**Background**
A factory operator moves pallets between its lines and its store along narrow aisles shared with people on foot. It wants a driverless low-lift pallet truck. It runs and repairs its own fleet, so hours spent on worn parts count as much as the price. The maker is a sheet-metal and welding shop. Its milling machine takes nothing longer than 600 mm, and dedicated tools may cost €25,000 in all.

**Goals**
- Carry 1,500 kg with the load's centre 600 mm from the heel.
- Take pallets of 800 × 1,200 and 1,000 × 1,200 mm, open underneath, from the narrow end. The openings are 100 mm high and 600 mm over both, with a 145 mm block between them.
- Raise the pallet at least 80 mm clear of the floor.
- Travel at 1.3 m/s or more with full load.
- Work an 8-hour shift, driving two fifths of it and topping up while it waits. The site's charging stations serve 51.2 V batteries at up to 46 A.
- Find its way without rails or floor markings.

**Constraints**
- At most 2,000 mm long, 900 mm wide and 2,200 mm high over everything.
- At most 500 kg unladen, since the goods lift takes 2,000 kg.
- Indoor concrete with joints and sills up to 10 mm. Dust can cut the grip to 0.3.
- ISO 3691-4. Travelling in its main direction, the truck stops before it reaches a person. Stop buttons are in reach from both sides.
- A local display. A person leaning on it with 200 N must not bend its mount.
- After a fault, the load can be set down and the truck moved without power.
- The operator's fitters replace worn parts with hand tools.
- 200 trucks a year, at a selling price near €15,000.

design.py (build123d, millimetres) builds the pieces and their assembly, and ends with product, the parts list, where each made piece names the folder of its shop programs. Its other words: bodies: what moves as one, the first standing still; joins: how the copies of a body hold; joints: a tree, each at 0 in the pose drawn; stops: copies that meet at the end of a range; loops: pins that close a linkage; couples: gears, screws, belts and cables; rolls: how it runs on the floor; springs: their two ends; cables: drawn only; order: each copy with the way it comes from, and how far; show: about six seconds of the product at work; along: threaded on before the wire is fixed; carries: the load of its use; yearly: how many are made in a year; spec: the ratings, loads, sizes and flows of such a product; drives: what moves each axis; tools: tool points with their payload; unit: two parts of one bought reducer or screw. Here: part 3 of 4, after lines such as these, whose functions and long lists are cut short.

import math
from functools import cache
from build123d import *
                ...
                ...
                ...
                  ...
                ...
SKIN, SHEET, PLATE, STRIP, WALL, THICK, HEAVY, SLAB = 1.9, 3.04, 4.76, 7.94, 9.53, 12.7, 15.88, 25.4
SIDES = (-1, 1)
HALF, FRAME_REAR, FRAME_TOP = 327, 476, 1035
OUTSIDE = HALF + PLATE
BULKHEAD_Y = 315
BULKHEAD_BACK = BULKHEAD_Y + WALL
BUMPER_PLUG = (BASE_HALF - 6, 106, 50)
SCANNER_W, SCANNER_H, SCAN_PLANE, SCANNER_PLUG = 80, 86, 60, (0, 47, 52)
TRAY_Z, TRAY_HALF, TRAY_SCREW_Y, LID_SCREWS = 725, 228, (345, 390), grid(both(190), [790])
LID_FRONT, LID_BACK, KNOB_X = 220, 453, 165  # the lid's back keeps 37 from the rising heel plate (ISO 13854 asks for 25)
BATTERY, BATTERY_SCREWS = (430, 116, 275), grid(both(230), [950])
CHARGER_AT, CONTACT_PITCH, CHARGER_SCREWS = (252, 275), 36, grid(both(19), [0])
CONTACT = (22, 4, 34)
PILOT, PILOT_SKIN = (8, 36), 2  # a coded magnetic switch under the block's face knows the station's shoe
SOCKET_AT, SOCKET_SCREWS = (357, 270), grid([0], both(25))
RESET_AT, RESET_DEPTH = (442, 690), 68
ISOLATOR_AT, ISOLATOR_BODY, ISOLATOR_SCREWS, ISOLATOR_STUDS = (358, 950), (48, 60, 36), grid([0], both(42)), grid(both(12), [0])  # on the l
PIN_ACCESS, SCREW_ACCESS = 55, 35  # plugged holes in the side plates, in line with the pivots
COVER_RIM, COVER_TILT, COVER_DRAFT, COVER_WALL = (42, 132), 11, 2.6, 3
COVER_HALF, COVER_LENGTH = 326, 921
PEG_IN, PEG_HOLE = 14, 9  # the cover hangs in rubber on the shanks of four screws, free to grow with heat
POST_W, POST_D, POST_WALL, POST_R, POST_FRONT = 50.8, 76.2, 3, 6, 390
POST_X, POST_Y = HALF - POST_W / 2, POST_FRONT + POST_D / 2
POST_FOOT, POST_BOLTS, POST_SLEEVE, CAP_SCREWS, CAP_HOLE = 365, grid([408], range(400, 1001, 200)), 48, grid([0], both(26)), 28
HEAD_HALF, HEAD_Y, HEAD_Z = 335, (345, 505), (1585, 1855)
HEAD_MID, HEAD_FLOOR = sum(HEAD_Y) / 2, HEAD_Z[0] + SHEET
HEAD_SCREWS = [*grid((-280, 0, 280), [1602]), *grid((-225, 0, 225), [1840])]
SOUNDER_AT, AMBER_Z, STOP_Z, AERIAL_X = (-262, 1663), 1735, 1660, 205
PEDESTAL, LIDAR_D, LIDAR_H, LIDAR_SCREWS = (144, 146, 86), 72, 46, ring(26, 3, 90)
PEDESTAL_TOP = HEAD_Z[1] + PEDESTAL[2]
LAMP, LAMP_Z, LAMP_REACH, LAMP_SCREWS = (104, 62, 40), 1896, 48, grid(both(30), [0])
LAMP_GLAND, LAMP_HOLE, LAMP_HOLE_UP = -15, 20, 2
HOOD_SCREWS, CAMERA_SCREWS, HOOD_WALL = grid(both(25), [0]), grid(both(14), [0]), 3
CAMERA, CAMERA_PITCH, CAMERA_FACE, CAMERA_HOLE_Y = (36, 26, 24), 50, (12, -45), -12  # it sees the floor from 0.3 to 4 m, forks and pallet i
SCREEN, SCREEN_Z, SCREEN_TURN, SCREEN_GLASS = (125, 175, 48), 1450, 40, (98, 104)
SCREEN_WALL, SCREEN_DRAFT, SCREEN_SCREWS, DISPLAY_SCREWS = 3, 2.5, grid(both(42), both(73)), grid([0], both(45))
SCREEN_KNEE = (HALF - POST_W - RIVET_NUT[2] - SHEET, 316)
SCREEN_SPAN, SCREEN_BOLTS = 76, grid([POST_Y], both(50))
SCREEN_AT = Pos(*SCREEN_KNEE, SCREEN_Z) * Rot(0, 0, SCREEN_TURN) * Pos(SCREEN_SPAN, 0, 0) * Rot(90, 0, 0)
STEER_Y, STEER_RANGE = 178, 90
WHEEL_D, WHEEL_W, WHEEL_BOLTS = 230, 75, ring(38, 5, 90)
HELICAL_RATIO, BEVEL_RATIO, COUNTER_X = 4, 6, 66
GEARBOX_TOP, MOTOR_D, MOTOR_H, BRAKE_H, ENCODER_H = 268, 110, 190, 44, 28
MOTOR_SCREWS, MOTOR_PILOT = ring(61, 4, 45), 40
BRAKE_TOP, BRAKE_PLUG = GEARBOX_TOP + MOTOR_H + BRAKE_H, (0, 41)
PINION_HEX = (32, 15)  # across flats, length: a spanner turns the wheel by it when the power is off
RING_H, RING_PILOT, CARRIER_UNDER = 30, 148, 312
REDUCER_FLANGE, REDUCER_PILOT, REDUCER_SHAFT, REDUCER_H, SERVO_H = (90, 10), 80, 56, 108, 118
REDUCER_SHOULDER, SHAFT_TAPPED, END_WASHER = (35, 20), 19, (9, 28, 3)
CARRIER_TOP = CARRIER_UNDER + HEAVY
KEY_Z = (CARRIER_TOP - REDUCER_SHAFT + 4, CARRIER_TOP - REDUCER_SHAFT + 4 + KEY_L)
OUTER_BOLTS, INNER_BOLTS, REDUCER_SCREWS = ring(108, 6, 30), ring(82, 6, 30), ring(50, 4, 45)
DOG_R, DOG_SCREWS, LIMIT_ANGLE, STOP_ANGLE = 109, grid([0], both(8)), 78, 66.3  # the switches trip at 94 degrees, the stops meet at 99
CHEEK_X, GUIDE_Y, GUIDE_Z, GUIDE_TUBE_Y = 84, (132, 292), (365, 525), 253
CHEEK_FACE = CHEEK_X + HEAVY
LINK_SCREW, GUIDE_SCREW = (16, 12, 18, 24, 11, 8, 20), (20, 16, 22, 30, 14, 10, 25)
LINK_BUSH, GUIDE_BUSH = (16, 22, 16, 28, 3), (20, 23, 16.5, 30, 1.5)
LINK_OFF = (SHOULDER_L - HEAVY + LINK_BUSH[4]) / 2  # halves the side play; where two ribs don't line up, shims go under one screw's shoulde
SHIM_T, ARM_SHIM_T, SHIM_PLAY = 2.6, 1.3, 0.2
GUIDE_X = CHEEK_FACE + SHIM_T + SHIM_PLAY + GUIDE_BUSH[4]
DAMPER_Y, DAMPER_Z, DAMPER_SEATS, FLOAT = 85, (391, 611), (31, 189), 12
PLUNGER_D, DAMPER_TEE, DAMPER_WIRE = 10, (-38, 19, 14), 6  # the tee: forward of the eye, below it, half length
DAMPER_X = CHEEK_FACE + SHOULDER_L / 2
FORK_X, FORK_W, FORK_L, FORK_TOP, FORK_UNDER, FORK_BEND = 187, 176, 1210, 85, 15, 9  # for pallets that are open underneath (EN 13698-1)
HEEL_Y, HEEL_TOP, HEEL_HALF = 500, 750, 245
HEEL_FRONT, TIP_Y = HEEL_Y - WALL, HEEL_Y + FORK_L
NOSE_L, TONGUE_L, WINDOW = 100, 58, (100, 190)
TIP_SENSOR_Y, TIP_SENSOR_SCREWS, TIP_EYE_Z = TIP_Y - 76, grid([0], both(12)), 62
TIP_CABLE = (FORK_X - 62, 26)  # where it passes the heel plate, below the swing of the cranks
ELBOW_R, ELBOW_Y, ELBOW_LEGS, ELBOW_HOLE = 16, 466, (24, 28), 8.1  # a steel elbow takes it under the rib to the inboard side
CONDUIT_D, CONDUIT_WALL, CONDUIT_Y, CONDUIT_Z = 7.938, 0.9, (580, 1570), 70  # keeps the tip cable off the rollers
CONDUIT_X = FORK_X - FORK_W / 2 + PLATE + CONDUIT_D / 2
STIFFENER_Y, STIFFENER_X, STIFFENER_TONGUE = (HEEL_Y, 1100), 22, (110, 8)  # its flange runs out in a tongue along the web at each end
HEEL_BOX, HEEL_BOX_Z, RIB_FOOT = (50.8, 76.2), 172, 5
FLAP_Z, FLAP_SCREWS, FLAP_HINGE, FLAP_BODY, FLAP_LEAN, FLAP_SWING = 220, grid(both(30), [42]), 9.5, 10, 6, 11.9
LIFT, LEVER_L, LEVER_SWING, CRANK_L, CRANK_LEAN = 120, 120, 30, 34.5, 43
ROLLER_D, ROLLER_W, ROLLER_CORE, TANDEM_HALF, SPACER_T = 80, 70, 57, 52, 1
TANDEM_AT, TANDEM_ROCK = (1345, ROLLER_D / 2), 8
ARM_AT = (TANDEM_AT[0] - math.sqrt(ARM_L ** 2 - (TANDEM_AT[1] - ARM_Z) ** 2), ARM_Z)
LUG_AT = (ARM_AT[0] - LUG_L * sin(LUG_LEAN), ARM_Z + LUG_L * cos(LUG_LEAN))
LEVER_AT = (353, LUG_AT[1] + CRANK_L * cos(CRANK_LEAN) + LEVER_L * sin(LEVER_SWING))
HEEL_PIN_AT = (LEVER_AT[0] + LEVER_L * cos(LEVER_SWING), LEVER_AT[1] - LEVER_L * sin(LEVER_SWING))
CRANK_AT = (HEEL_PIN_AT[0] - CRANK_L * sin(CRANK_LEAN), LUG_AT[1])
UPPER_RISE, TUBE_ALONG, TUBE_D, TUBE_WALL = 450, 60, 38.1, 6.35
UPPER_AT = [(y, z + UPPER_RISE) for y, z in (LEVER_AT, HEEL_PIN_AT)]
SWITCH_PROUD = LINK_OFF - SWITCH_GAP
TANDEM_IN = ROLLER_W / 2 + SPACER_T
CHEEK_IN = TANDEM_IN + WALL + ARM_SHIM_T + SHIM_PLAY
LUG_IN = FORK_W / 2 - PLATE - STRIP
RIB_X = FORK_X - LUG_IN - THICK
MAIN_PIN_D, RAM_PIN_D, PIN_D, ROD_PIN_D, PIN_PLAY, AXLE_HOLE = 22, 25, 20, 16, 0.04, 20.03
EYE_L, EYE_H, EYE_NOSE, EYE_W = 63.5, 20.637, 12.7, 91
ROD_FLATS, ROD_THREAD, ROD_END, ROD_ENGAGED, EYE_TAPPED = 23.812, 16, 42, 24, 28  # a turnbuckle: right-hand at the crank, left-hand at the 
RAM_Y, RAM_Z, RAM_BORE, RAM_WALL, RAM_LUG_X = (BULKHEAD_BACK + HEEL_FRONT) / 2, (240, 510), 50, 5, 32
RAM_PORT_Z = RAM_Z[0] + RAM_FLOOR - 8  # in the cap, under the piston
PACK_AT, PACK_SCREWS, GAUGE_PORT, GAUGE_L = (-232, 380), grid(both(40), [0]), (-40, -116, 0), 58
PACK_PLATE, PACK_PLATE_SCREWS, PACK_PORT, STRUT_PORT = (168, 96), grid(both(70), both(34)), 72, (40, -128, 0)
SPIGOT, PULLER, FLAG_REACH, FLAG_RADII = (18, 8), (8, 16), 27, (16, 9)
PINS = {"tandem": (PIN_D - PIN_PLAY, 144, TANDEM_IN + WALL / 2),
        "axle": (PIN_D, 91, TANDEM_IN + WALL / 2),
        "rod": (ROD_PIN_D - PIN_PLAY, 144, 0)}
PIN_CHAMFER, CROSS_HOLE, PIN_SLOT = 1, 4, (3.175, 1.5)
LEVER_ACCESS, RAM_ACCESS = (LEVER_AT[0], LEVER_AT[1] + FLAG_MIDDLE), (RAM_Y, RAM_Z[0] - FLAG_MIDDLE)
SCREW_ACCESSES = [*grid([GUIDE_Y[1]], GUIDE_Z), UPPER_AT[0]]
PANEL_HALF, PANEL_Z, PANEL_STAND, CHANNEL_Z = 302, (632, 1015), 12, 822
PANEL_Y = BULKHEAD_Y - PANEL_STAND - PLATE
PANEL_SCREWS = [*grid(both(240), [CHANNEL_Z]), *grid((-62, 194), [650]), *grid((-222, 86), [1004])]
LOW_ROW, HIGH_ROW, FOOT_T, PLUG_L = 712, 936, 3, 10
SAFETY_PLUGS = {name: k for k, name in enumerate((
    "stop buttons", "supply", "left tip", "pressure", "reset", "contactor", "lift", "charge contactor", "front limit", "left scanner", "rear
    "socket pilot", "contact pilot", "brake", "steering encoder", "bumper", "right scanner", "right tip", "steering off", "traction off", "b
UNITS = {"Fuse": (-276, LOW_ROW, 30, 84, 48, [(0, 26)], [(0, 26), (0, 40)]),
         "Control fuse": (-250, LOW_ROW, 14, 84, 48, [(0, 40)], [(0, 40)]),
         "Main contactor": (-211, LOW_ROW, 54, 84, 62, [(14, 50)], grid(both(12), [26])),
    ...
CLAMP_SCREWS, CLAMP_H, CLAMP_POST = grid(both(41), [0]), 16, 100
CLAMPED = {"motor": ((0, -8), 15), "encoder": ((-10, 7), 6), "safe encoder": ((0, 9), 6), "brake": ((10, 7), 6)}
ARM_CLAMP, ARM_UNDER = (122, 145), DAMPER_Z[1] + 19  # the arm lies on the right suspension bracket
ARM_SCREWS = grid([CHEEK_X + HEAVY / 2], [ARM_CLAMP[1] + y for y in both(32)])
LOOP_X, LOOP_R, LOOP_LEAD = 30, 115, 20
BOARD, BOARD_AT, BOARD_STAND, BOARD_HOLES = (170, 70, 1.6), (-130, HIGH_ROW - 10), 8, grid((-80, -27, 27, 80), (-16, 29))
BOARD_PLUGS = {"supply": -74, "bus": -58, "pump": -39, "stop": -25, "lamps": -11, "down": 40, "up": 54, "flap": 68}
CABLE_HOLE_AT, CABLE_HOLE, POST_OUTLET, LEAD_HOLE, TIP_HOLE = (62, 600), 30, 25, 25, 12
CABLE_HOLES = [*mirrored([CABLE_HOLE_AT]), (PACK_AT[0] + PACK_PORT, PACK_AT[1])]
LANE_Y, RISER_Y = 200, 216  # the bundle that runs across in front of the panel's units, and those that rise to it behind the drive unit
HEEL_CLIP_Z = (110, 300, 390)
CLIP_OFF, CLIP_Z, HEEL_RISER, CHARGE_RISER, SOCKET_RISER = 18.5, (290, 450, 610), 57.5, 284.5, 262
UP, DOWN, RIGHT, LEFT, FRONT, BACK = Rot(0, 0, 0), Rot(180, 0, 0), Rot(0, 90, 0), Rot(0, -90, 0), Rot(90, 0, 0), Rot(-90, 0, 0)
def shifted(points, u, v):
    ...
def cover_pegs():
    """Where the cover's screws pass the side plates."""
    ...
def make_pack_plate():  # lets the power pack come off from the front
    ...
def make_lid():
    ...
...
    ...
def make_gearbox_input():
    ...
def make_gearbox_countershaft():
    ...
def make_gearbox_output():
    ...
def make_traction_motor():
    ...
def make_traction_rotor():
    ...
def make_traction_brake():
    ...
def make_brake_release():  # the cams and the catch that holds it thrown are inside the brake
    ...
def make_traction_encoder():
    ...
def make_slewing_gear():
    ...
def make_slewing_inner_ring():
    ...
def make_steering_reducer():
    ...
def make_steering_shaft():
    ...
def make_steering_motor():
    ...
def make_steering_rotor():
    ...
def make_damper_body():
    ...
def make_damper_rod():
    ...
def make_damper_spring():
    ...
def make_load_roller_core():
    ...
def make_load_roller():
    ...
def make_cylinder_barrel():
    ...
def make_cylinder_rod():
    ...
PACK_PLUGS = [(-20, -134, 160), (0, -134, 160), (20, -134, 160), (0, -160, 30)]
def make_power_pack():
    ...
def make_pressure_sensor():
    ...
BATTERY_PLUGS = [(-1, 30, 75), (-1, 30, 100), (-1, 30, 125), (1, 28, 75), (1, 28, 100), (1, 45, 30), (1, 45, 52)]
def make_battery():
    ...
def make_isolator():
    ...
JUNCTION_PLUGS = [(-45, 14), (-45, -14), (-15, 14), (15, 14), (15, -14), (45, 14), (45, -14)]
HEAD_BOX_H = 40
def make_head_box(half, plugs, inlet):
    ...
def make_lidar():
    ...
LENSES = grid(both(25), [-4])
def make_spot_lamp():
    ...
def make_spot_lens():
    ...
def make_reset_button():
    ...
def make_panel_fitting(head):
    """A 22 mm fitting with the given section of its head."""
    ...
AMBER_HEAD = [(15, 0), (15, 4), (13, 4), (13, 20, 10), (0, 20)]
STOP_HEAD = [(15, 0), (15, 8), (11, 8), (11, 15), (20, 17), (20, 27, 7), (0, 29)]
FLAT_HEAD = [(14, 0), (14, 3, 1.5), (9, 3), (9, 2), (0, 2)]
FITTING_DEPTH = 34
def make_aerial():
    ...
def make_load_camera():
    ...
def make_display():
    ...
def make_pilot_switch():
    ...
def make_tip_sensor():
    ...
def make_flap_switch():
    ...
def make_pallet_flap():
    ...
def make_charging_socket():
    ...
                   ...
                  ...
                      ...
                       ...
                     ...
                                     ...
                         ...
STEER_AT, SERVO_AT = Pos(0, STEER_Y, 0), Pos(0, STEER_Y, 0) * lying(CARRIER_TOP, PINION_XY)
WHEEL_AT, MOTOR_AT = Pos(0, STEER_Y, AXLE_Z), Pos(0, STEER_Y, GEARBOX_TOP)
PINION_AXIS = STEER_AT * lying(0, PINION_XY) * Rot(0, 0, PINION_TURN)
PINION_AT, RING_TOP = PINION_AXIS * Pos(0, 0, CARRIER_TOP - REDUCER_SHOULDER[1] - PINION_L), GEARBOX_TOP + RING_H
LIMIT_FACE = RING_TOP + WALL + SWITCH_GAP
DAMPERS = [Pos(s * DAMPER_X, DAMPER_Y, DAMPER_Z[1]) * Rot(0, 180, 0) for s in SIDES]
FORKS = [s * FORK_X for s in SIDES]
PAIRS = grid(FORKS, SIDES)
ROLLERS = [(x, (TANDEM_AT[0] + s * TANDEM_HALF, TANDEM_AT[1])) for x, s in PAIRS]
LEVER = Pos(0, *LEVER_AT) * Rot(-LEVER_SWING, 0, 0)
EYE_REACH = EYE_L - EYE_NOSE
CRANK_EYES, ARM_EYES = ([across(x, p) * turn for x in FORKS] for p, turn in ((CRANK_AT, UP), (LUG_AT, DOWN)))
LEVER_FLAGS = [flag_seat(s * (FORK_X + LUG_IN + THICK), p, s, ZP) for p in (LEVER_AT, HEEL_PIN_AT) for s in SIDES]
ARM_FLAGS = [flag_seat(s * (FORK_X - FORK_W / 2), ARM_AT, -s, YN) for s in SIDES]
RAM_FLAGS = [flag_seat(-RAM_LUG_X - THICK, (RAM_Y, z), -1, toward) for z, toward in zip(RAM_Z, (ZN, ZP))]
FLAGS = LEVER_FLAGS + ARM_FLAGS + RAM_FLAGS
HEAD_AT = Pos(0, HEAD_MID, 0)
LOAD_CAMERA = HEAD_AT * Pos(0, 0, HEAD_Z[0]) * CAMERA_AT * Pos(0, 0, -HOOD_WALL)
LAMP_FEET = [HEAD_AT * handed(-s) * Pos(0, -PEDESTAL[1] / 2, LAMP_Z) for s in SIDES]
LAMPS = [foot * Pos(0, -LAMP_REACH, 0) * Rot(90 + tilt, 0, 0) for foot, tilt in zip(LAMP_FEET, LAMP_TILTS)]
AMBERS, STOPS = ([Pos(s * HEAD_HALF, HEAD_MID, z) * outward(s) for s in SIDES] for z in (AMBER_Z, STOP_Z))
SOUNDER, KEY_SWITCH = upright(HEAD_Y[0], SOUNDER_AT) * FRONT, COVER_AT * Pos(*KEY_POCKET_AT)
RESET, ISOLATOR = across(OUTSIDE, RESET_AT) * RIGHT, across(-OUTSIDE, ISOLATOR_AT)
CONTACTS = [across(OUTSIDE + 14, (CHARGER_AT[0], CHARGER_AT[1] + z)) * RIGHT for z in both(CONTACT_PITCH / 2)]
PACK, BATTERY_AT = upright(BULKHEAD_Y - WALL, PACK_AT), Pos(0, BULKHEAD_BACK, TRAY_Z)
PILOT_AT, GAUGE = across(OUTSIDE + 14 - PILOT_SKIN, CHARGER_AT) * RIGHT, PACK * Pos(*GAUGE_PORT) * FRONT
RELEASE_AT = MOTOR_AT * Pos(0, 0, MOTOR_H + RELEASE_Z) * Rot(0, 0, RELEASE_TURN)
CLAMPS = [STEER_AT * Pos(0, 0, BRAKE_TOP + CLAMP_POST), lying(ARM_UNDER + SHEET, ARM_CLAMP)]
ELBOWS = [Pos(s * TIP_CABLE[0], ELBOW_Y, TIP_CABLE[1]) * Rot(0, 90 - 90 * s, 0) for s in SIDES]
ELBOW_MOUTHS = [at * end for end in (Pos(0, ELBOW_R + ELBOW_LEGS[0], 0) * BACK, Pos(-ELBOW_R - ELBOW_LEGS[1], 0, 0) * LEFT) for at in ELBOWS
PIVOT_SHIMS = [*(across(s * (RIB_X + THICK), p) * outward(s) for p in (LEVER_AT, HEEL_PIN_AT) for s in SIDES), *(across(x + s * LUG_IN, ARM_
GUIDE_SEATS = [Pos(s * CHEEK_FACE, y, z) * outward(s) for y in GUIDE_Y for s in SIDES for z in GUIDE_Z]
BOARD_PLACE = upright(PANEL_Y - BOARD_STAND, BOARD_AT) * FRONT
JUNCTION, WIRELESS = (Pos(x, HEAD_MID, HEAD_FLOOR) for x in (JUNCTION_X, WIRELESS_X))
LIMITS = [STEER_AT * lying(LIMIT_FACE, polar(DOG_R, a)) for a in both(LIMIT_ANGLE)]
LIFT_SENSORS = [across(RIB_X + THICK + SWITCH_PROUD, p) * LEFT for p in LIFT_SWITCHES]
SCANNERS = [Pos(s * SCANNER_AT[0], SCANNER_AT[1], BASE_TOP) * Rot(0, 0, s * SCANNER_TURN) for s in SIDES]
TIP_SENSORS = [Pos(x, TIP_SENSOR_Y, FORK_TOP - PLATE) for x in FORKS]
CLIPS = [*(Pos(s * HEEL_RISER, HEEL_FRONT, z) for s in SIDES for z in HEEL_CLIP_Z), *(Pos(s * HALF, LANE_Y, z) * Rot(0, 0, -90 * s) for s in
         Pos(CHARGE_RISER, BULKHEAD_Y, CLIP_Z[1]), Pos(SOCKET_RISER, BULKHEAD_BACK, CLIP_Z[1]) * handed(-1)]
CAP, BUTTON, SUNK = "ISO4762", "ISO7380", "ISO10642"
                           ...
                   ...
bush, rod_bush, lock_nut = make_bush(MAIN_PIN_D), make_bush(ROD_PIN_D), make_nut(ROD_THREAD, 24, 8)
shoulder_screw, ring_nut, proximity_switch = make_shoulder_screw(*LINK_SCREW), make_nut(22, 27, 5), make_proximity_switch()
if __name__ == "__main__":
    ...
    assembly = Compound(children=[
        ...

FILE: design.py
        *copies([across(s * (COVER_HALF - PEG_IN * tan(COVER_DRAFT)), p) * outward(-s) for s in SIDES for p in cover_pegs()], make_grommet(PEG_HOLE, COVER_WALL)),  # Cover grommet
        KEY_SWITCH * make_panel_fitting(FLAT_HEAD),  # Key switch-1
        make_lid(),  # Lid-1
        Pos(KNOB_X, BULKHEAD_Y + WALL / 2, FRAME_TOP + SKIN) * make_lid_knob(),  # Lid knob-1
        *copies([upright(LID_BACK, p) * BACK for p in LID_SCREWS], make_screw(BUTTON, 4, 8)),  # Lid screw
        across(OUTSIDE, CHARGER_AT) * make_charging_block(),  # Charging block-1
        *copies(CONTACTS, make_charging_contact()),  # Charging contact
        *copies([at * DOWN for at in CONTACTS], make_sleeve(8.4, 12, 22)),  # Contact sleeve
        *copies([at * Pos(0, 0, -22) * DOWN for at in CONTACTS], make_sleeve(8.4, 16, 1.6)),  # Contact washer
        *copies([at * Pos(0, 0, -23.6) * DOWN for at in CONTACTS], make_nut(8, 13, 6.8)),  # Contact nut
        *copies([across(OUTSIDE + 10, p) * RIGHT for p in shifted(CHARGER_SCREWS, *CHARGER_AT)], make_screw(CAP, 4, 16)),  # Charging block screw
        PILOT_AT * make_pilot_switch(),  # Pilot switch-1
        across(OUTSIDE, SOCKET_AT) * RIGHT * make_charging_socket(),  # Charging socket-1
        *copies([across(OUTSIDE + 4, p) * RIGHT for p in shifted(SOCKET_SCREWS, *SOCKET_AT)], make_screw(BUTTON, 4, 10)),  # Socket screw
        RESET * make_reset_button(),  # Reset button-1
        ISOLATOR * make_isolator(),  # Isolator-1
        *copies([ISOLATOR * across(-4, p) * LEFT for p in ISOLATOR_SCREWS], make_screw(BUTTON, 5, 10)),  # Isolator screw
        *copies([across(s * OUTSIDE, p) * outward(s) for s, p in ((-1, RAM_ACCESS), (-1, LEVER_ACCESS), (1, LEVER_ACCESS))], make_blanking_plug(PIN_ACCESS)),  # Large blanking plug
        *copies([across(s * OUTSIDE, p) * outward(s) for s in SIDES for p in SCREW_ACCESSES], make_blanking_plug(SCREW_ACCESS)),  # Small blanking plug
        # Drive unit
        STEER_AT * make_gearbox_housing(),  # Gearbox housing-1
        STEER_AT * make_gearbox_input(),  # Gearbox input pinion-1
        STEER_AT * Pos(COUNTER_X, 0, 0) * make_gearbox_countershaft(),  # Gearbox countershaft-1
        WHEEL_AT * make_gearbox_output(),  # Gearbox output shaft-1
        WHEEL_AT * make_drive_rim(),  # Drive wheel rim-1
        WHEEL_AT * make_drive_tyre(),  # Drive wheel tyre-1
        *copies([WHEEL_AT * across(10, p) * LEFT for p in WHEEL_BOLTS], make_screw(CAP, 10, 30)),  # Wheel bolt
        MOTOR_AT * make_traction_motor(),  # Traction motor stator-1
        MOTOR_AT * make_traction_rotor(),  # Traction motor rotor-1
        MOTOR_AT * Pos(0, 0, MOTOR_H) * make_traction_brake(),  # Traction brake-1
        RELEASE_AT * make_brake_release(),  # Brake release lever-1
        MOTOR_AT * Pos(0, 0, MOTOR_H + BRAKE_H) * make_traction_encoder(),  # Traction encoder-1
        *copies([MOTOR_AT * lying(10, p) for p in MOTOR_SCREWS], make_screw(CAP, 6, 16)),  # Motor screw
        MOTOR_AT * make_slewing_gear(),  # Slewing gear ring-1
        MOTOR_AT * make_slewing_inner_ring(),  # Slewing inner ring-1
        *copies([STEER_AT * lying(RING_TOP - 9, p) for p in OUTER_BOLTS], make_screw(CAP, 8, 35)),  # Outer ring bolt
        STEER_AT * Pos(-DOG_R, 0, RING_TOP) * make_steering_dog(),  # Steering dog-1
        *copies([STEER_AT * lying(RING_TOP + WALL, p) for p in shifted(DOG_SCREWS, -DOG_R, 0)], make_screw(SUNK, 5, 20)),  # Dog screw
        STEER_AT * Pos(0, 0, CARRIER_UNDER) * make_carrier_plate(),  # Carrier plate-1
        *copies([Pos(plate_x(s, CHEEK_X, HEAVY), 0, 0) for s in SIDES], make_carrier_cheek()),  # Carrier cheek
        *copies([STEER_AT * Rot(0, 0, a) * Pos(DOG_R, 0, CARRIER_UNDER - WALL) for a in both(STOP_ANGLE)], make_steering_stop()),  # Steering stop
        *copies([STEER_AT * lying(CARRIER_TOP, p) for p in INNER_BOLTS], make_screw(CAP, 8, 35)),  # Inner ring bolt
        *copies(LIMITS, proximity_switch),  # Steering limit switch
        SERVO_AT * make_steering_reducer(),  # Steering reducer-1
        PINION_AXIS * Pos(0, 0, CARRIER_TOP) * make_steering_shaft(),  # Steering reducer shaft-1
        SERVO_AT * Pos(0, 0, REDUCER_H) * make_steering_motor(),  # Steering motor stator-1
        SERVO_AT * Pos(0, 0, REDUCER_H) * make_steering_rotor(),  # Steering motor rotor-1
        *copies([SERVO_AT * lying(REDUCER_FLANGE[1], p) for p in REDUCER_SCREWS], make_screw(CAP, 6, 25)),  # Reducer screw
        PINION_AT * make_steering_pinion(),  # Steering pinion-1
        PINION_AXIS * Pos(0, 0, KEY_Z[0]) * make_key(),  # Pinion key-1
        PINION_AT * Pos(0, 0, -PINION_HEX[1]) * DOWN * make_sleeve(*END_WASHER),  # Pinion washer-1
        PINION_AT * Pos(0, 0, -PINION_HEX[1] - END_WASHER[2]) * DOWN * make_screw(CAP, 8, 35),  # Pinion end screw-1
        # Suspension
        *copies([Pos(s * (GUIDE_X + HEAVY / 2), GUIDE_Y[0], z) for z in GUIDE_Z for s in SIDES], make_guide_arm()),  # Guide arm
        *copies([Pos(0, GUIDE_TUBE_Y, z) for z in GUIDE_Z], make_guide_tube()),  # Guide tube
        *copies([Pos(s * GUIDE_X, y, z) * outward(s) for z in GUIDE_Z for s in SIDES for y in GUIDE_Y], make_flanged_bush(*GUIDE_BUSH)),  # Guide bush
        *copies(GUIDE_SEATS, make_shoulder_screw(*GUIDE_SCREW)),  # Guide screw
        *copies(GUIDE_SEATS, make_sleeve(GUIDE_SCREW[0] + 0.1, 28, SHIM_T)),  # Guide shim
        *copies(DAMPERS, make_damper_body()),  # Damper body
        *copies(DAMPERS, make_damper_rod()),  # Damper rod
        *copies([at * Pos(0, 0, DAMPER_SEATS[0]) for at in DAMPERS], make_damper_spring()),  # Damper spring
        *copies([Pos(s * CHEEK_FACE, DAMPER_Y, z) * outward(s) for z in DAMPER_Z for s in SIDES], shoulder_screw),  # Damper screw
        # Fork frame
        Pos(0, HEEL_FRONT, 0) * make_heel_plate(),  # Heel plate-1
        *copies([Pos(x, 0, 0) for x in FORKS], make_fork()),  # Fork
        *copies([Pos(x, TIP_Y - NOSE_L, 0) for x in FORKS], make_fork_nose()),  # Fork nose
        *copies([Pos(x + s * STIFFENER_X, sum(STIFFENER_Y) / 2, 0) * handed(s) for x, s in PAIRS], make_fork_stiffener()),  # Fork stiffener
        *copies([Pos(s * CONDUIT_X, sum(CONDUIT_Y) / 2, CONDUIT_Z) for s in SIDES], make_fork_conduit()),  # Fork conduit
        *copies([across(x + plate_x(s, LUG_IN, STRIP), ARM_AT) for x, s in PAIRS], make_pivot_doubler()),  # Pivot doubler
        *copies([Pos(x, HEEL_Y, 0) for x in FORKS], make_heel_pad()),  # Heel pad
        *copies([Pos(plate_x(s, RIB_X, THICK), 0, 0) for s in SIDES], make_heel_rib()),  # Heel rib
        *copies([Pos(plate_x(s, FORK_X + LUG_IN, THICK), 0, 0) for s in SIDES], make_heel_lug()),  # Heel lug

        *copies([Pos(x, HEEL_FRONT - HEEL_BOX[0] / 2, HEEL_BOX_Z) for x in FORKS], make_heel_box()),  # Heel box
        *copies(ELBOWS, make_heel_elbow()),  # Heel elbow
        *copies(TIP_SENSORS, make_tip_sensor()),  # Fork tip sensor
        *copies([at * lying(PLATE, p) for at in TIP_SENSORS for p in TIP_SENSOR_SCREWS], make_screw(SUNK, 4, 12)),  # Tip sensor screw
        Pos(0, HEEL_Y, FLAP_Z) * make_flap_switch(),  # Pallet switch-1
        Pos(0, HEEL_Y + FLAP_HINGE, FLAP_Z) * Rot(FLAP_LEAN, 0, 0) * make_pallet_flap(),  # Pallet flap-1
        *copies([upright(HEEL_Y + FLAP_BODY, p) * BACK for p in shifted(FLAP_SCREWS, 0, FLAP_Z)], make_screw(BUTTON, 5, 20)),  # Pallet switch screw
        # Lift linkage
        *copies([LEVER * Pos(x + s * (CHEEK_IN + SLAB / 2), 0, 0) for x, s in PAIRS], make_bell_crank()),  # Bell crank
        LEVER * Pos(0, TUBE_ALONG, 0) * make_cross_tube(),  # Cross tube-1
        *copies([across(x + s * (CHEEK_IN + 0.2), p) * outward(s) for x, s in PAIRS for p in (LEVER_AT, HEEL_PIN_AT)], bush),  # Crank bush
        *copies([across(x + s * (CHEEK_IN + 0.2), p) * outward(s) for p in (CRANK_AT, LUG_AT) for x, s in PAIRS], rod_bush),  # Rod bush
        *copies(LEVER_FLAGS, make_lever_pin()),  # Lever pin
        *copies(PIVOT_SHIMS, make_sleeve(MAIN_PIN_D + 0.1, 32, SHIM_T)),  # Pivot shim
        *copies(FLAGS, make_pin_flag()),  # Pin flag
        *copies([at * Pos(FLAG_REACH, 0, PLATE) for at in FLAGS], make_screw(SUNK, 6, 16)),  # Flag screw
        *copies([across(s * (RIB_X + THICK + LINK_OFF + HEAVY / 2), UPPER_AT[0]) * Rot(-LEVER_SWING, 0, 0) for s in SIDES], make_upper_link()),  # Upper link
        *copies([across(s * (RIB_X + THICK + LINK_OFF), p) * outward(s) for s in SIDES for p in UPPER_AT], make_flanged_bush(*LINK_BUSH)),  # Link bush
        *copies([across(s * (RIB_X + THICK), p) * outward(s) for p in UPPER_AT for s in SIDES], shoulder_screw),  # Link screw
        *copies(LIFT_SENSORS, proximity_switch),  # Lift switch
        *copies([*(at * Pos(0, 0, CARRIER_TOP - LIMIT_FACE) for at in LIMITS), *(at * Pos(0, 0, THICK + SWITCH_PROUD) for at in LIFT_SENSORS)], make_nut(12, 17, 4)),  # Switch nut
        *copies([across(x, CRANK_AT) * Pos(0, EYE_REACH - ROD_ENGAGED, 0) * BACK for x in FORKS], make_push_rod()),  # Push rod
        *copies(CRANK_EYES, make_rod_eye()),  # Rod eye
        *copies(ARM_EYES, make_left_hand_rod_eye()),  # Left-hand rod eye
        *copies([at * Pos(0, EYE_REACH, 0) * BACK for at in CRANK_EYES], lock_nut),  # Rod lock nut
        *copies([at * Pos(0, EYE_REACH, 0) * BACK for at in ARM_EYES], lock_nut),  # Left-hand lock nut
        *copies([across(x, p) * outward(x) for x in FORKS for p in (CRANK_AT, LUG_AT)], make_rod_pin()),  # Rod pin
        *copies([across(x, p) * Pos(0, 0, -10) for x in FORKS for p in (CRANK_AT, LUG_AT)], make_spring_pin(CROSS_HOLE, 20)),  # Rod spring pin
        *copies([across(x + s * (CHEEK_IN + SLAB / 2), ARM_AT) for x, s in PAIRS], make_roller_arm_cheek()),  # Roller arm cheek
        *copies([across(x, ARM_AT) for x in FORKS], make_roller_arm_bridge()),  # Roller arm bridge
        *copies([across(x + s * (CHEEK_IN + 0.2), ARM_AT) * outward(s) for x, s in PAIRS], bush),  # Arm bush
        *copies([across(x + s * (CHEEK_IN + 0.2), TANDEM_AT) * outward(s) for x, s in PAIRS], make_bush(PIN_D)),  # Tandem bush
        *copies(ARM_FLAGS, make_arm_pin()),  # Arm pin
        *copies([across(x + s * (TANDEM_IN + WALL / 2), TANDEM_AT) for x, s in PAIRS], make_tandem_plate()),  # Tandem plate
        *copies([across(x + s * (TANDEM_IN + WALL), TANDEM_AT) * outward(s) for x, s in PAIRS], make_sleeve(PIN_D + 0.1, 28, ARM_SHIM_T)),  # Tandem shim
        *copies([across(x + s * EYE_W / 2, LUG_AT) * outward(s) for x, s in PAIRS], make_sleeve(ROD_PIN_D + 0.1, 22, ARM_SHIM_T)),  # Rod shim
        *copies([across(x, TANDEM_AT) * RIGHT for x in FORKS], make_tandem_pin()),  # Tandem pin
        *copies([across(x, p) * RIGHT for x, p in ROLLERS], make_roller_axle()),  # Roller axle
        *copies([Pos(x + PINS["axle"][2], TANDEM_AT[0] + y, TANDEM_AT[1] - 17.5) for x in FORKS for y in (-TANDEM_HALF, TANDEM_HALF, 0)], make_spring_pin(CROSS_HOLE, 35)),  # Tandem spring pin
        *copies([across(x, p) for x, p in ROLLERS], make_load_roller()),  # Load roller
        *copies([across(x, p) for x, p in ROLLERS], make_load_roller_core()),  # Load roller core
        *copies([across(x + s * (ROLLER_W / 2 - 14), p) * outward(s) for x, p in ROLLERS for s in SIDES], make_sleeve(28.7, 47, 14)),  # Roller bearing outer ring
        *copies([across(x + s * (ROLLER_W / 2 - 14), p) * outward(s) for x, p in ROLLERS for s in SIDES], make_sleeve(20, 28.6, 14)),  # Roller bearing inner ring
        *copies([across(x + s * ROLLER_W / 2, p) * outward(s) for x, p in ROLLERS for s in SIDES], make_sleeve(20.1, 28, SPACER_T)),  # Roller shim
        # Hydraulics
        Pos(0, RAM_Y, RAM_Z[0]) * make_cylinder_barrel(),  # Lift cylinder barrel-1
        Pos(0, RAM_Y, RAM_Z[0]) * make_cylinder_rod(),  # Lift cylinder rod-1
        *copies(RAM_FLAGS, make_cylinder_pin()),  # Cylinder pin
        PACK * make_power_pack(),  # Hydraulic power pack-1
        GAUGE * make_pressure_sensor(),  # Pressure sensor-1
        *copies([PACK * upright(WALL, p) * BACK for p in PACK_SCREWS], make_screw(CAP, 10, 25)),  # Power pack bolt
        upright(BULKHEAD_Y, PACK_AT) * make_pack_plate(),  # Pack plate-1
        *copies([PACK * upright(0, p) * FRONT for p in PACK_PLATE_SCREWS], make_screw(CAP, 8, 20)),  # Pack plate screw
        # Portal and head
        Pos(-POST_X, POST_Y, 0) * make_left_post(),  # Left post-1
        Pos(POST_X, POST_Y, 0) * make_right_post(),  # Right post-1
        *copies([Pos(s * POST_X, POST_Y, HEAD_Z[0] - WALL) for s in SIDES], make_post_cap()),  # Post cap
        *copies([across(s * OUTSIDE, p) * outward(s) for s in SIDES for p in POST_BOLTS], make_screw(BUTTON, 10, 70)),  # Post bolt
        *copies([across(s * (HALF - POST_WALL), p) * outward(-s) for s in SIDES for p in POST_BOLTS], make_sleeve(10.5, 16, POST_SLEEVE)),  # Post sleeve
        *copies([across(s * (HALF - POST_WALL - POST_SLEEVE), p) * outward(-s) for s in SIDES for p in POST_BOLTS], make_nut(10, 16, 8.4, 3)),  # Post nut
        HEAD_AT * make_head_band(),  # Head band-1
        Pos(0, HEAD_Y[0], 0) * make_head_face(),  # Head face-1
        HEAD_AT * Pos(0, 0, HEAD_Z[0]) * make_head_floor(),  # Head floor-1
        Pos(0, HEAD_Y[1] - SKIN, 0) * make_head_frame(),  # Head frame-1
        Pos(0, HEAD_Y[1], 0) * make_head_back(),  # Head back-1
        *copies([upright(HEAD_Y[1], p) * BACK for p in HEAD_SCREWS], make_screw(BUTTON, 4, 8)),  # Head back screw
        *copies([Pos(s * POST_X, POST_Y, 0) * lying(HEAD_FLOOR, p) for s in SIDES for p in CAP_SCREWS], make_screw(CAP, 8, 12)),  # Head bolt
        HEAD_AT * Pos(0, 0, HEAD_Z[1]) * make_pedestal(),  # Pedestal-1
        *copies([foot * Pos(0, 0, HEAD_Z[1] - LAMP_Z) for foot in LAMP_FEET], make_pedestal_end()),  # Pedestal end
        HEAD_AT * Pos(0, 0, PEDESTAL_TOP) * make_lidar(),  # Navigation lidar-1
        *copies([HEAD_AT * lying(PEDESTAL_TOP - SKIN, p) * DOWN for p in LIDAR_SCREWS], make_screw(CAP, 5, 10)),  # Lidar screw
        *copies(LAMP_FEET, make_lamp_bracket()),  # Lamp bracket
        *copies([foot * upright(-SHEET, p) * FRONT for foot in LAMP_FEET for p in LAMP_SCREWS], make_screw(BUTTON, 4, 8)),  # Lamp bracket screw
        *copies(LAMPS, make_spot_lamp()),  # Spot lamp
        *copies([at * lying(LAMP[2] / 2 - 4, p) for at in LAMPS for p in LENSES], make_spot_lens()),  # Spot lamp lens
        *copies([at * Pos(s * (LAMP[0] / 2 + SHEET), 0, 0) * outward(s) for at in LAMPS for s in SIDES], make_screw(BUTTON, 6, 12)),  # Lamp screw
        *copies(AMBERS, make_panel_fitting(AMBER_HEAD)),  # Amber lamp
        *copies(STOPS, make_panel_fitting(STOP_HEAD)),  # Emergency stop button
        SOUNDER * make_panel_fitting(FLAT_HEAD),  # Sounder-1
        *copies([*(at * Pos(0, 0, -SKIN) * DOWN for at in (*AMBERS, *STOPS, SOUNDER)), KEY_SWITCH * Pos(0, 0, -COVER_WALL) * DOWN], ring_nut),  # Ring nut
        *copies([Pos(s * AERIAL_X, HEAD_MID, HEAD_Z[1]) for s in SIDES], make_aerial()),  # Aerial
        *copies([Pos(s * AERIAL_X, HEAD_MID, HEAD_Z[1] - SKIN) * DOWN for s in SIDES], make_nut(10, 14, 3)),  # Aerial nut
        LOAD_CAMERA * make_load_camera(),  # Load camera-1
        *copies([LOAD_CAMERA * lying(HOOD_WALL, p) for p in CAMERA_SCREWS], make_screw(CAP, 3, 8)),  # Camera face screw
        HEAD_AT * Pos(0, 0, HEAD_Z[0]) * make_camera_hood(),  # Camera hood-1
        *copies([*(HEAD_AT * lying(HEAD_Z[0], p) for p in HOOD_SCREWS), *(SCREEN_AT * Pos(*p) * DOWN for p in SCREEN_SCREWS)], make_sleeve(4, 5, -6)),  # Insert
        *copies([HEAD_AT * lying(HEAD_FLOOR, p) for p in HOOD_SCREWS], make_screw(CAP, 4, 8)),  # Camera screw
        JUNCTION * make_head_box(60, JUNCTION_PLUGS, -1),  # Junction box-1
        WIRELESS * make_head_box(45, grid(both(25), [0]), 1),  # Wireless client-1
        *copies([at * Pos(0, y, FOOT_T) for at in (JUNCTION, WIRELESS) for y in both(42)], make_screw(CAP, 3, 6)),  # Head unit screw
        Pos(*SCREEN_KNEE, SCREEN_Z) * make_screen_bracket(),  # Screen bracket-1
        SCREEN_AT * make_display(),  # Touch screen-1
        SCREEN_AT * make_screen_housing(),  # Screen housing-1
        *copies([SCREEN_AT * lying(-SHEET, p) * DOWN for p in DISPLAY_SCREWS + SCREEN_SCREWS], make_screw(BUTTON, 4, 10)),  # Screen screw
        *copies([across(SCREEN_KNEE[0], p) * LEFT for p in shifted(SCREEN_BOLTS, 0, SCREEN_Z)], make_screw(BUTTON, 6, 16)),  # Screen bracket screw
        *copies([across(HALF - POST_W, p) * LEFT for p in shifted(SCREEN_BOLTS, 0, SCREEN_Z)], make_rivet_nut()),  # Rivet nut
        # Electrics
        BATTERY_AT * make_battery(),  # Battery-1
        *copies([upright(BULKHEAD_BACK + 5, p) * BACK for p in BATTERY_SCREWS], make_screw(CAP, 8, 16)),  # Battery bolt
        Pos(0, PANEL_Y, 0) * make_electrical_panel(),  # Electrical panel-1
        *copies([upright(BULKHEAD_Y, p) * FRONT for p in PANEL_SCREWS], make_sleeve(6.4, 12, PANEL_STAND)),  # Panel spacer
        *copies([upright(PANEL_Y, p) * FRONT for p in PANEL_SCREWS], make_screw(CAP, 6, 25)),  # Panel screw
        mounted("Fuse"),  # Fuse-1
        mounted("Control fuse"),  # Control fuse-1
        mounted("Main contactor"),  # Main contactor-1
        mounted("Distribution block"),  # Distribution block-1
        mounted("Charge contactor"),  # Charge contactor-1
        mounted("Traction drive"),  # Traction drive-1
        mounted("Steering drive"),  # Steering drive-1
        mounted("Converter"),  # Converter-1
        mounted("Safety controller"),  # Safety controller-1
        mounted("Ethernet switch"),  # Ethernet switch-1
        mounted("Navigation computer"),  # Navigation computer-1
        *copies([upright(PANEL_Y - FOOT_T, p) * FRONT for name, unit in UNITS.items() for p in shifted(unit_screws(name), *unit[:2])], make_screw(CAP, 4, 8)),  # Unit screw
        BOARD_PLACE * make_io_board(),  # IO board-1
        *copies([BOARD_PLACE * lying(-BOARD_STAND, p) for p in BOARD_HOLES], make_sleeve(3.2, 6, BOARD_STAND)),  # Board spacer
        *copies([BOARD_PLACE * lying(BOARD[2], p) for p in BOARD_HOLES], make_screw(CAP, 3, 16)),  # Board screw
        lying(ARM_UNDER, ARM_CLAMP) * make_cable_arm(),  # Cable arm-1
        *copies([lying(ARM_UNDER + SHEET, p) for p in ARM_SCREWS], make_screw(CAP, 5, 10)),  # Cable arm screw
        *copies([STEER_AT * lying(BRAKE_TOP, p) for p in CLAMP_SCREWS], make_clamp_post()),  # Clamp post
        *copies(CLAMPS, make_cable_clamp()),  # Cable clamp
        *copies([at * lying(CLAMP_H, p) for at in CLAMPS for p in CLAMP_SCREWS], make_screw(CAP, 4, 25)),  # Cable clamp screw
        *copies([upright(BULKHEAD_Y, p) * BACK for p in CABLE_HOLES], make_grommet(CABLE_HOLE, WALL)),  # Bulkhead grommet
        *copies(ELBOW_MOUTHS, make_tube_grommet()),  # Heel grommet
        *copies([Pos(s * POST_X, POST_FRONT, CHANNEL_Z) * BACK for s in SIDES], make_grommet(POST_OUTLET, POST_WALL)),  # Post grommet
        *copies([Pos(s * POST_X, POST_Y, HEAD_FLOOR) * DOWN for s in SIDES], make_grommet(CAP_HOLE, WALL + SHEET)),  # Head grommet
        *copies([foot * Pos(0, -SHEET, LAMP_HOLE_UP) * BACK for foot in LAMP_FEET], make_grommet(LAMP_HOLE, SHEET + PLATE)),  # Lamp grommet
        *copies([Pos(POST_X, POST_FRONT, SCREEN_Z) * BACK, SCREEN_AT * Pos(-14, 0, -SHEET)], make_grommet(LEAD_HOLE, SHEET)),  # Screen grommet
        HEAD_AT * Pos(0, CAMERA_HOLE_Y, HEAD_FLOOR) * DOWN * make_grommet(LEAD_HOLE, SHEET),  # Camera grommet-1
        *copies(CLIPS, make_cable_clip()),  # Cable clip
    ])


# ---------------------------------------------------------------- cables
def run(radius, *corners):
    """A stretch through rounded corners (x, y, z) on the frame, or (body, (x, y, z)), as (body, point, direction)."""
    corners = [(c[0], Vector(*c[1])) if isinstance(c[0], str) else ("frame", Vector(*c)) for c in corners]
    legs = [b[1] - a[1] for a, b in zip(corners, corners[1:])]
    through = [(*corners[0], legs[0])]
    for (body, at), before, after in zip(corners[1:], legs, legs[1:]):
        reach = radius * tan(before.get_angle(after) / 2)
        for point, leg in ((at - before.normalized() * reach, before), (at + after.normalized() * reach, after)):
            if (point - through[-1][1]).dot(leg.normalized()) > 0.5:
                through.append((body, point, leg))
    return [*through, (*corners[-1], legs[-1])]


def cable(diameter, finish, through):
    return {"d": diameter, "finish": finish + " rubber", "through": [[body, [round(v, 2) for v in at], [round(v, 4) for v in leg.normalized()]] for body, at, leg in through]}


def wire(diameter, finish, *corners):
    """A cable whose corners are rounded to 3.2 diameters."""
    return cable(diameter, finish, run(3.2 * diameter, *corners))


def plug(name, k):
    x, z, _, height, _, upper, lower = UNITS[name]
    u, out = (upper + lower)[k][:2]
    return x + u, PANEL_Y - out, z + (height / 2 + PLUG_L) * (1 if k < len(upper) else -1)


def safety_plug(name): return plug("Safety controller", SAFETY_PLUGS[name])
def stud(k): return spot(ISOLATOR, ISOLATOR_BODY[2] + PLUG_L, *ISOLATOR_STUDS[k])
def tee(x): return x, DAMPER_Y + DAMPER_TEE[0], DAMPER_Z[1] - DAMPER_TEE[1]
def board_plug(name): return spot(BOARD_PLACE, BOARD_PLUGS[name], -BOARD[1] / 2, BOARD[2] + 3.5)
def battery_plug(k): return spot(BATTERY_AT, BATTERY_PLUGS[k][0] * (BATTERY[0] / 2 + PLUG_L), *BATTERY_PLUGS[k][1:])
def junction_plug(k): return spot(JUNCTION, *JUNCTION_PLUGS[k], HEAD_BOX_H + PLUG_L)
def tail(place): return spot(place, 0, 0, -FITTING_DEPTH)
def at_x(point, x): return x, point[1], point[2]
def at_y(point, y): return point[0], y, point[2]
def at_z(point, z): return point[0], point[1], z
def on(body, *points): return [(body, p) for p in points]
def bridge(start, end, z): return start, at_z(start, z), at_z(end, z), end


def to_panel(x, z, end, y=LANE_Y):
    """From a riser at x in front of the panel, along the lane at height z, to a plug."""
    return (x, y, z), (end[0], y, z), at_z(end, z), end


def down_post(side, dx, dy, end, top):
    """Down inside a post, out at its front, through the bulkhead and along the channel to a plug."""
    x, y, z = side * POST_X + dx, POST_Y + dy, CHANNEL_Z - dy
    return (x, y, top), (x, y, z), (x, end[1], z), at_z(end, z), end


def from_fork(x, hole_z, end, z):
    """Up the heel plate, over the lift loop and through the bulkhead to a plug."""
    return (*on("fork", (x, HEEL_FRONT - CLIP_OFF, 420)), (x, 350, 420), (x, 350, hole_z), (x, RISER_Y, hole_z), (x, RISER_Y, z), at_z(end, z), end)


def tip_cable(side):
    """From the sensor through the fork's conduit and the elbow, and up the heel plate inboard of the rib."""
    x, conduit, hole, riser, y, z = side * FORK_X, side * CONDUIT_X, side * TIP_CABLE[0], side * (HEEL_RISER + 2.5), HEEL_FRONT - CLIP_OFF, TIP_CABLE[1]
    in_fork = run(ELBOW_R, *on("fork", (x, TIP_SENSOR_Y - 26, TIP_EYE_Z), (x, CONDUIT_Y[1] + 20, TIP_EYE_Z), (conduit, CONDUIT_Y[1] + 20, CONDUIT_Z), (conduit, CONDUIT_Y[0] - 10, CONDUIT_Z),
                               (hole, HEEL_Y + 20, z), (hole, ELBOW_Y, z), (riser, ELBOW_Y, z), (riser, y, HEEL_CLIP_Z[0] - 20), (riser, y, HEEL_CLIP_Z[0])))
    onward = run(13, ("fork", (riser, y, HEEL_CLIP_Z[-1])), *from_fork(riser, CABLE_HOLE_AT[1], safety_plug("left tip" if side < 0 else "right tip"), 836 + 4 * side))
    return cable(4, "yellow", in_fork + onward)


def flap_cable():
    x, y, z, end = 3 - HEEL_RISER, HEEL_FRONT - CLIP_OFF, FLAP_Z + 42, board_plug("flap")
    return wire(4, "yellow", *on("fork", (0, HEEL_Y, z), (0, y, z), (x, y, z)), *from_fork(x, CABLE_HOLE_AT[1], end, 860))


def up_the_side(side, y, end, z):
    """Over the castor shelf, up through the clips on a side plate, and along the lane to a plug."""
    x = side * (HALF - CLIP_OFF)
    return (x, y, 200), *to_panel(x, z, end, y)


def from_contact(k):
    """From a charging contact, up through the clip on the bulkhead."""
    start, x, y = spot(CONTACTS[k], 0, 0, -CONTACT[2]), CHARGE_RISER + 3.5 * SIDES[k], BULKHEAD_Y - CLIP_OFF
    return start, at_x(start, x), (x, y, 400), (x, y, 550), (x, RISER_Y, 625)


def to_battery(x, y, end):
    """Through the bulkhead's right window."""
    return (x, y, end[2]), at_x(end, x), end


def socket_lead(k, colour):
    """From the charging socket, up through the clip behind the bulkhead, to the battery."""
    start, end, x = (OUTSIDE - 30, SOCKET_AT[0], SOCKET_AT[1] + 5 * SIDES[k]), battery_plug(5 + k), SOCKET_RISER + 3.5 * SIDES[k]
    return wire(7, colour, start, at_x(start, x), *((x, BULKHEAD_BACK + CLIP_OFF, z) for z in (400, 550)), (x, end[1], 650), at_x(end, x), end)


def socket_pilot():
    start, end, y, z = (OUTSIDE - 30, SOCKET_AT[0] + 8, SOCKET_AT[1]), safety_plug("socket pilot"), BULKHEAD_BACK + CLIP_OFF + 5.5, CHANNEL_Z + 26
    return wire(4, "yellow", start, at_x(start, SOCKET_RISER), (SOCKET_RISER, y, 400), (SOCKET_RISER, y, 550), (SOCKET_RISER + 14, 344, 650), (SOCKET_RISER + 14, 344, z),
                (SOCKET_RISER + 14, end[1], z), at_z(end, z), end)


def contact_pilot():
    start, x = spot(PILOT_AT, 0, 0, -PILOT[1]), HALF - CLIP_OFF - 5
    return wire(4, "yellow", start, at_x(start, 292), (292, 215, start[2]), (x, LANE_Y, 340), *to_panel(x, 818, safety_plug("contact pilot")))


def pressure_cable():
    start, x, y = spot(GAUGE, 0, 0, GAUGE_L), CLIP_OFF - HALF, LANE_Y + 3
    return wire(4, "yellow", start, at_y(start, 112), (x, 112, start[2]), (x, y, start[2]), *to_panel(x, 834, safety_plug("pressure"), y))


def float_loop(diameter, finish, start, end, z):
    """From the carrier, which only floats, over to the panel."""
    return wire(diameter, finish, ("carrier", start), at_z(start, z), at_z(end, z), end)


def steering_loop(name, finish, start, *onward):
    """A torsion cable from the steered unit: through the unit's clamp, round the free loop, down through the frame's clamp, and on under the traction drive."""
    (u, v), diameter = CLAMPED[name]
    (x, y), radius, (low, high) = ARM_CLAMP, 3.2 * diameter, (spot(at, 0, 0, 0)[2] for at in CLAMPS)
    rise, fall = (math.degrees(math.acos((span + LOOP_R) / (2 * LOOP_R))) for span in (LOOP_X, x - LOOP_X))
    middle, step = low + CLAMP_H + LOOP_LEAD + 2 * LOOP_R * sin(rise), STEER_Y - y
    on_unit = run(radius, *on("steering", start, at_z(start, max(start[2] + 12, low - 80)), (u, STEER_Y + v, low - 20), (u, STEER_Y + v, low + CLAMP_H + LOOP_LEAD)))
    loop_top = [(body, Vector(LOOP_X + (LOOP_R - u) * cos(a), y + v + back, middle + (LOOP_R - u) * sin(a)), Vector(sin(a), -back / 60, -cos(a)))
                for body, a, back in (("carrier", 180 + rise, step / 2), ("carrier", 180, 0), ("frame", 90, 0), ("frame", 0, 0), ("frame", -fall, 0))]
    on_frame = run(radius, (x - u, y + v, middle - 2 * LOOP_R * sin(fall)), (x - u, y + v, high - 42 + v), (x - u, onward[0][1], high - 42 + v), *onward)
    return cable(diameter, finish, on_unit + loop_top + on_frame)


def up_to(name, end, z):
    """From under the frame's clamp, up in front of the traction drive and over to a plug."""
    return (ARM_CLAMP[0] - CLAMPED[name][0][0], RISER_Y + 5, z), at_z(end, z), end


def key_lead(dx, end):
    inside = spot(KEY_SWITCH, dx, 0, dx - 160)
    return wire(4, "red", spot(KEY_SWITCH, dx, 0, -FITTING_DEPTH), inside, (end[0], inside[1], 858), at_z(end, 858), end)


def lamp_cable(k):
    gland, y = spot(LAMPS[k], 0, LAMP_GLAND, -24), HEAD_MID + 28 * SIDES[k]
    return wire(4, "black", gland, spot(LAMPS[k], 0, LAMP_GLAND, -30), (0, y, LAMP_Z + LAMP_HOLE_UP), (0, y, 1790), at_z(junction_plug(4 - k), 1790), junction_plug(4 - k))


SWITCH, COMPUTER, BLOCK, TRACTION, STEERING, CHARGE = "Ethernet switch", "Navigation computer", "Distribution block", "Traction drive", "Steering drive", "Charge contactor"
ENCODER_TOP, SERVO_TOP = MOTOR_H + BRAKE_H + ENCODER_H + 12, REDUCER_H + SERVO_H + 12
# Rails
#   51.2 V, 100 A: battery, isolator (its handle is outside), fuse, main contactor, distribution block; 16 mm2 single cores, also to the traction drive.
#     Traction drive (35 A, 95 A peak) to the traction motor by 4 x 6 mm2; steering drive (10 A, limited to 20 A) to the steering motor; pump contactor (22 A) to the pump motor.
#   51.2 V, 46 A: the touch-proof charging socket and the charging contacts, each by two 10 mm2 cores, to the battery's fused charge port, which its management keeps dead until a charger answers.
#     The contacts' plus passes the charge contactor. It closes only while the truck stands, the pilot switch sees the station's shoe and the socket's pilot is open; either pilot blocks travel.
#   24 V, 10 A: converter, fed through the 10 A control fuse and the key switch, to the IO board, safety controller, computer and Ethernet switch. With the key off nothing draws current.
#     Safety controller: inputs from both stop buttons, both scanners, bumper, fork tip sensors, reset button, steering limit switches, the safe outputs of both encoders,
#       the pressure sensor, both charging pilots, the charge contactor's mirror contact and the switch of the brake's hand release;
#       outputs to the coils of both contactors, the brake (1 A) and the safe-torque-off inputs of both drives, and two relay contacts in series that feed the lowering valve and the pump contactor.
#       Above 105% of the rated load, by the pressure along the stroke, it blocks lifting and travel, and allows lowering only. With the hand release thrown it keeps both drives off.
#       It picks the scanners' fields by speed and steering angle, and stops the truck above 0.3 m/s with the forks leading or the wheel steered beyond 45 degrees (ISO 3691-4).
#     IO board: inputs from the lift switches and pallet switch; protected outputs to pump contactor, lowering valve, spot lamps, amber lamps and sounder.
#     Navigation computer: apart from backing off a sill, it lets the truck go forks first only where its map shows that it picks up and sets down pallets.
#     Ethernet switch: data and power to lidar, camera, wireless client and screen.
#   The drive unit's four cables lie in one spiral wrap between their clamps: 760 free, bent at 7 diameters or more, twisted 120 degrees a metre at full lock.
#   Each encoder goes to its drive and, by a second cable, to the safety controller. CAN joins computer, battery, drives, safety controller and IO board.
CABLES = [
    wire(8, "red", battery_plug(0), at_x(battery_plug(0), -256), at_x(stud(1), -256), stud(1)),
    wire(8, "red", stud(0), at_x(stud(0), -256), (-256, stud(0)[1], 850), at_z(plug("Fuse", 0), 850), plug("Fuse", 0)),
    wire(8, "black", battery_plug(1), at_x(battery_plug(1), -263), (-263, plug(BLOCK, 4)[1], battery_plug(1)[2]), at_z(plug(BLOCK, 4), battery_plug(1)[2]), plug(BLOCK, 4)),
    wire(8, "red", *bridge(plug("Fuse", 1), plug("Main contactor", 1), 630)),
    wire(8, "red", *bridge(plug("Main contactor", 2), plug(BLOCK, 7), 630)),
    wire(8, "red", *bridge(plug(BLOCK, 1), plug(TRACTION, 0), 804)),
    wire(8, "black", *bridge(plug(BLOCK, 6), plug(TRACTION, 1), 814)),
    wire(7, "orange", *bridge(plug(BLOCK, 2), plug(STEERING, 0), 824)),

    *(wire(7, colour, spot(PACK, *PACK_PLUGS[k]), *to_panel(spot(PACK, *PACK_PLUGS[k])[0], z, plug(BLOCK, j), spot(PACK, *PACK_PLUGS[k])[1])) for colour, k, j, z in (("red", 0, 0, 806), ("black", 1, 5, 796))),
    wire(5, "grey", spot(PACK, *PACK_PLUGS[2]), at_z(spot(PACK, *PACK_PLUGS[2]), 846), at_z(board_plug("pump"), 846), board_plug("pump")),
    wire(4, "grey", spot(PACK, *PACK_PLUGS[3]), at_z(spot(PACK, *PACK_PLUGS[3]), 856), at_z(board_plug("pump"), 856), board_plug("pump")),
    wire(4, "red", *bridge(plug("Fuse", 2), plug("Control fuse", 1), 644)),
    key_lead(-4, plug("Control fuse", 0)), key_lead(4, plug("Converter", 1)),
    wire(4, "black", *bridge(plug(BLOCK, 3), plug("Converter", 3), 840)),
    *(wire(5, "grey", *bridge(plug("Converter", k), end, z)) for k, end, z in ((4, board_plug("supply"), 856), (5, safety_plug("supply"), 852), (2, plug(SWITCH, 0), 846), (0, plug(COMPUTER, 0), 840))),
    # charging
    wire(7, "black", *from_contact(0), *to_battery(CHARGE_RISER - 3.5, RISER_Y, battery_plug(3))),
    wire(7, "red", *from_contact(1), (CHARGE_RISER + 3.5, RISER_Y, 660), *to_panel(CHARGE_RISER + 3.5, 792, plug(CHARGE, 0), LANE_Y + 2)),
    wire(7, "red", plug(CHARGE, 1), at_z(plug(CHARGE, 1), battery_plug(4)[2]), *to_battery(CHARGE_RISER - 16, plug(CHARGE, 1)[1], battery_plug(4))),
    wire(4, "yellow", *bridge(safety_plug("charge contactor"), plug(CHARGE, 2), 806)),
    contact_pilot(), socket_lead(0, "black"), socket_lead(1, "red"), socket_pilot(),
    # motors, brake, encoders
    steering_loop("motor", "orange", spot(MOTOR_AT, *MOTOR_GLAND), plug(TRACTION, 6)),
    steering_loop("encoder", "green", spot(MOTOR_AT, *ENCODER_PLUGS[0], ENCODER_TOP), *up_to("encoder", plug(TRACTION, 2), 800)),
    steering_loop("safe encoder", "yellow", spot(MOTOR_AT, *ENCODER_PLUGS[1], ENCODER_TOP), *up_to("safe encoder", safety_plug("traction encoder"), 844)),
    steering_loop("brake", "grey", spot(STEER_AT, *BRAKE_PLUG, BRAKE_TOP + 12), *up_to("brake", safety_plug("brake"), 852)),
    *(float_loop(6, colour, spot(SERVO_AT, *at, SERVO_TOP), end, z)
      for at, (colour, end, z) in zip(SERVO_PLUGS, (("yellow", safety_plug("steering encoder"), 836), ("orange", plug(STEERING, 1), 802), ("green", plug(STEERING, 2), 810)))),
    # hydraulic hoses: to the cylinder, to the left damper, and across to the right one
    wire(11, "black", spot(PACK, PACK_PORT, -10, 0), at_y(spot(PACK, PACK_PORT, 0, 0), RAM_Y), (-110, RAM_Y, RAM_PORT_Z), ("cylinder", (-46, RAM_Y, RAM_PORT_Z))),
    wire(9, "black", spot(PACK, *STRUT_PORT), at_y(spot(PACK, *STRUT_PORT), 100), tee(spot(PACK, *STRUT_PORT)[0]), ("left damper", tee(-DAMPER_X - DAMPER_TEE[2]))),
    wire(9, "black", ("left damper", tee(DAMPER_TEE[2] - DAMPER_X)), ("right damper", tee(DAMPER_X - DAMPER_TEE[2]))),
    # bus
    wire(5, "purple", battery_plug(2), at_x(battery_plug(2), -290), (-290, 264, battery_plug(2)[2]), at_z(plug(COMPUTER, 1), battery_plug(2)[2]), plug(COMPUTER, 1)),
    wire(5, "purple", *bridge(plug(COMPUTER, 2), plug(TRACTION, 4), 832)),
    wire(5, "purple", plug(COMPUTER, 4), at_z(plug(COMPUTER, 4), 850), at_z(plug(STEERING, 4), 800), plug(STEERING, 4)),
    wire(5, "purple", *bridge(plug(TRACTION, 3), board_plug("bus"), 832)),
    wire(5, "purple", *bridge(plug(COMPUTER, 5), safety_plug("bus"), 828)),
    wire(5, "blue", *bridge(plug(COMPUTER, 3), plug(SWITCH, 3), 856)),
    # stop circuit
    *(wire(4, "yellow", *bridge(safety_plug(name), end, z)) for name, end, z in (
        ("contactor", plug("Main contactor", 0), 816), ("traction off", plug(TRACTION, 5), 822), ("steering off", plug(STEERING, 3), 810), ("lift", board_plug("stop"), 858))),
    *(wire(5, "yellow", spot(at, *SCANNER_PLUG), at_z(spot(at, *SCANNER_PLUG), 165), *up_the_side(s, LANE_Y - 3, safety_plug(name), z))
      for at, s, name, z in zip(SCANNERS, SIDES, ("left scanner", "right scanner"), (826, 832))),
    wire(4, "yellow", BUMPER_PLUG, at_x(BUMPER_PLUG, 276), (276, BUMPER_PLUG[1], 155), *up_the_side(1, LANE_Y + 3, safety_plug("bumper"), 840)),
    float_loop(4, "yellow", spot(LIMITS[0], 0, 0, 42), safety_plug("front limit"), 856),
    wire(4, "yellow", ("carrier", spot(LIMITS[1], 0, 0, 42)), spot(LIMITS[1], 0, 0, 250), at_z(safety_plug("rear limit"), 620), safety_plug("rear limit")),
    wire(4, "yellow", spot(RESET, 0, 0, -RESET_DEPTH), (244, *RESET_AT), (244, 380, RESET_AT[1]), (POST_X + 6, 340, RESET_AT[1]), (POST_X + 6, 340, 790), (POST_X + 6, 264, 790), (POST_X + 6, 264, CHANNEL_Z + 14),
         at_z(safety_plug("reset"), CHANNEL_Z + 14), safety_plug("reset")),
    # sensors of the lift and the forks
    pressure_cable(),
    *(wire(4, "yellow", spot(at, 0, 0, 42), at_x(spot(at, 0, 0, 42), 55), (68, 345, z), (68, y, z), *to_panel(68, z + 250, board_plug(name), y))
      for at, name, y, z in zip(LIFT_SENSORS, ("down", "up"), (RISER_Y - 6, RISER_Y), (CABLE_HOLE_AT[1] - 4, CABLE_HOLE_AT[1] + 4))),
    *(tip_cable(side) for side in SIDES),
    flap_cable(),
    # up the posts
    *(wire(d, colour, spot(JUNCTION, -70, dy, 30), *down_post(-1, dx, dy, end, HEAD_FLOOR + 30)) for d, colour, dx, dy, end in ((7, "grey", -3, 4, board_plug("lamps")), (5, "yellow", 3, -3, safety_plug("stop buttons")))),
    wire(5, "blue", (0, HEAD_MID, PEDESTAL_TOP - 12), (0, HEAD_MID, 1770), (262, POST_Y + 5, 1770), (262, POST_Y + 5, 1626), *down_post(1, 5, 5, plug(SWITCH, 1), 1626)),
    wire(5, "blue", *(spot(LOAD_CAMERA, 0, 0, -CAMERA[2] - PLUG_L - out) for out in (0, 7)), (0, HEAD_MID + CAMERA_HOLE_Y - 4, 1700), (250, POST_Y + 5, 1700), (250, POST_Y + 5, 1612), *down_post(1, -2, 5, plug(SWITCH, 2), 1612)),
    wire(5, "blue", spot(WIRELESS, 55, 0, 30), *down_post(1, 5, -3, plug(SWITCH, 5), HEAD_FLOOR + 30)),
    wire(5, "blue", spot(SCREEN_AT, -14, 0, 16), spot(SCREEN_AT, -14, 0, -31), *down_post(1, -1, -3, plug(SWITCH, 4), SCREEN_Z)),
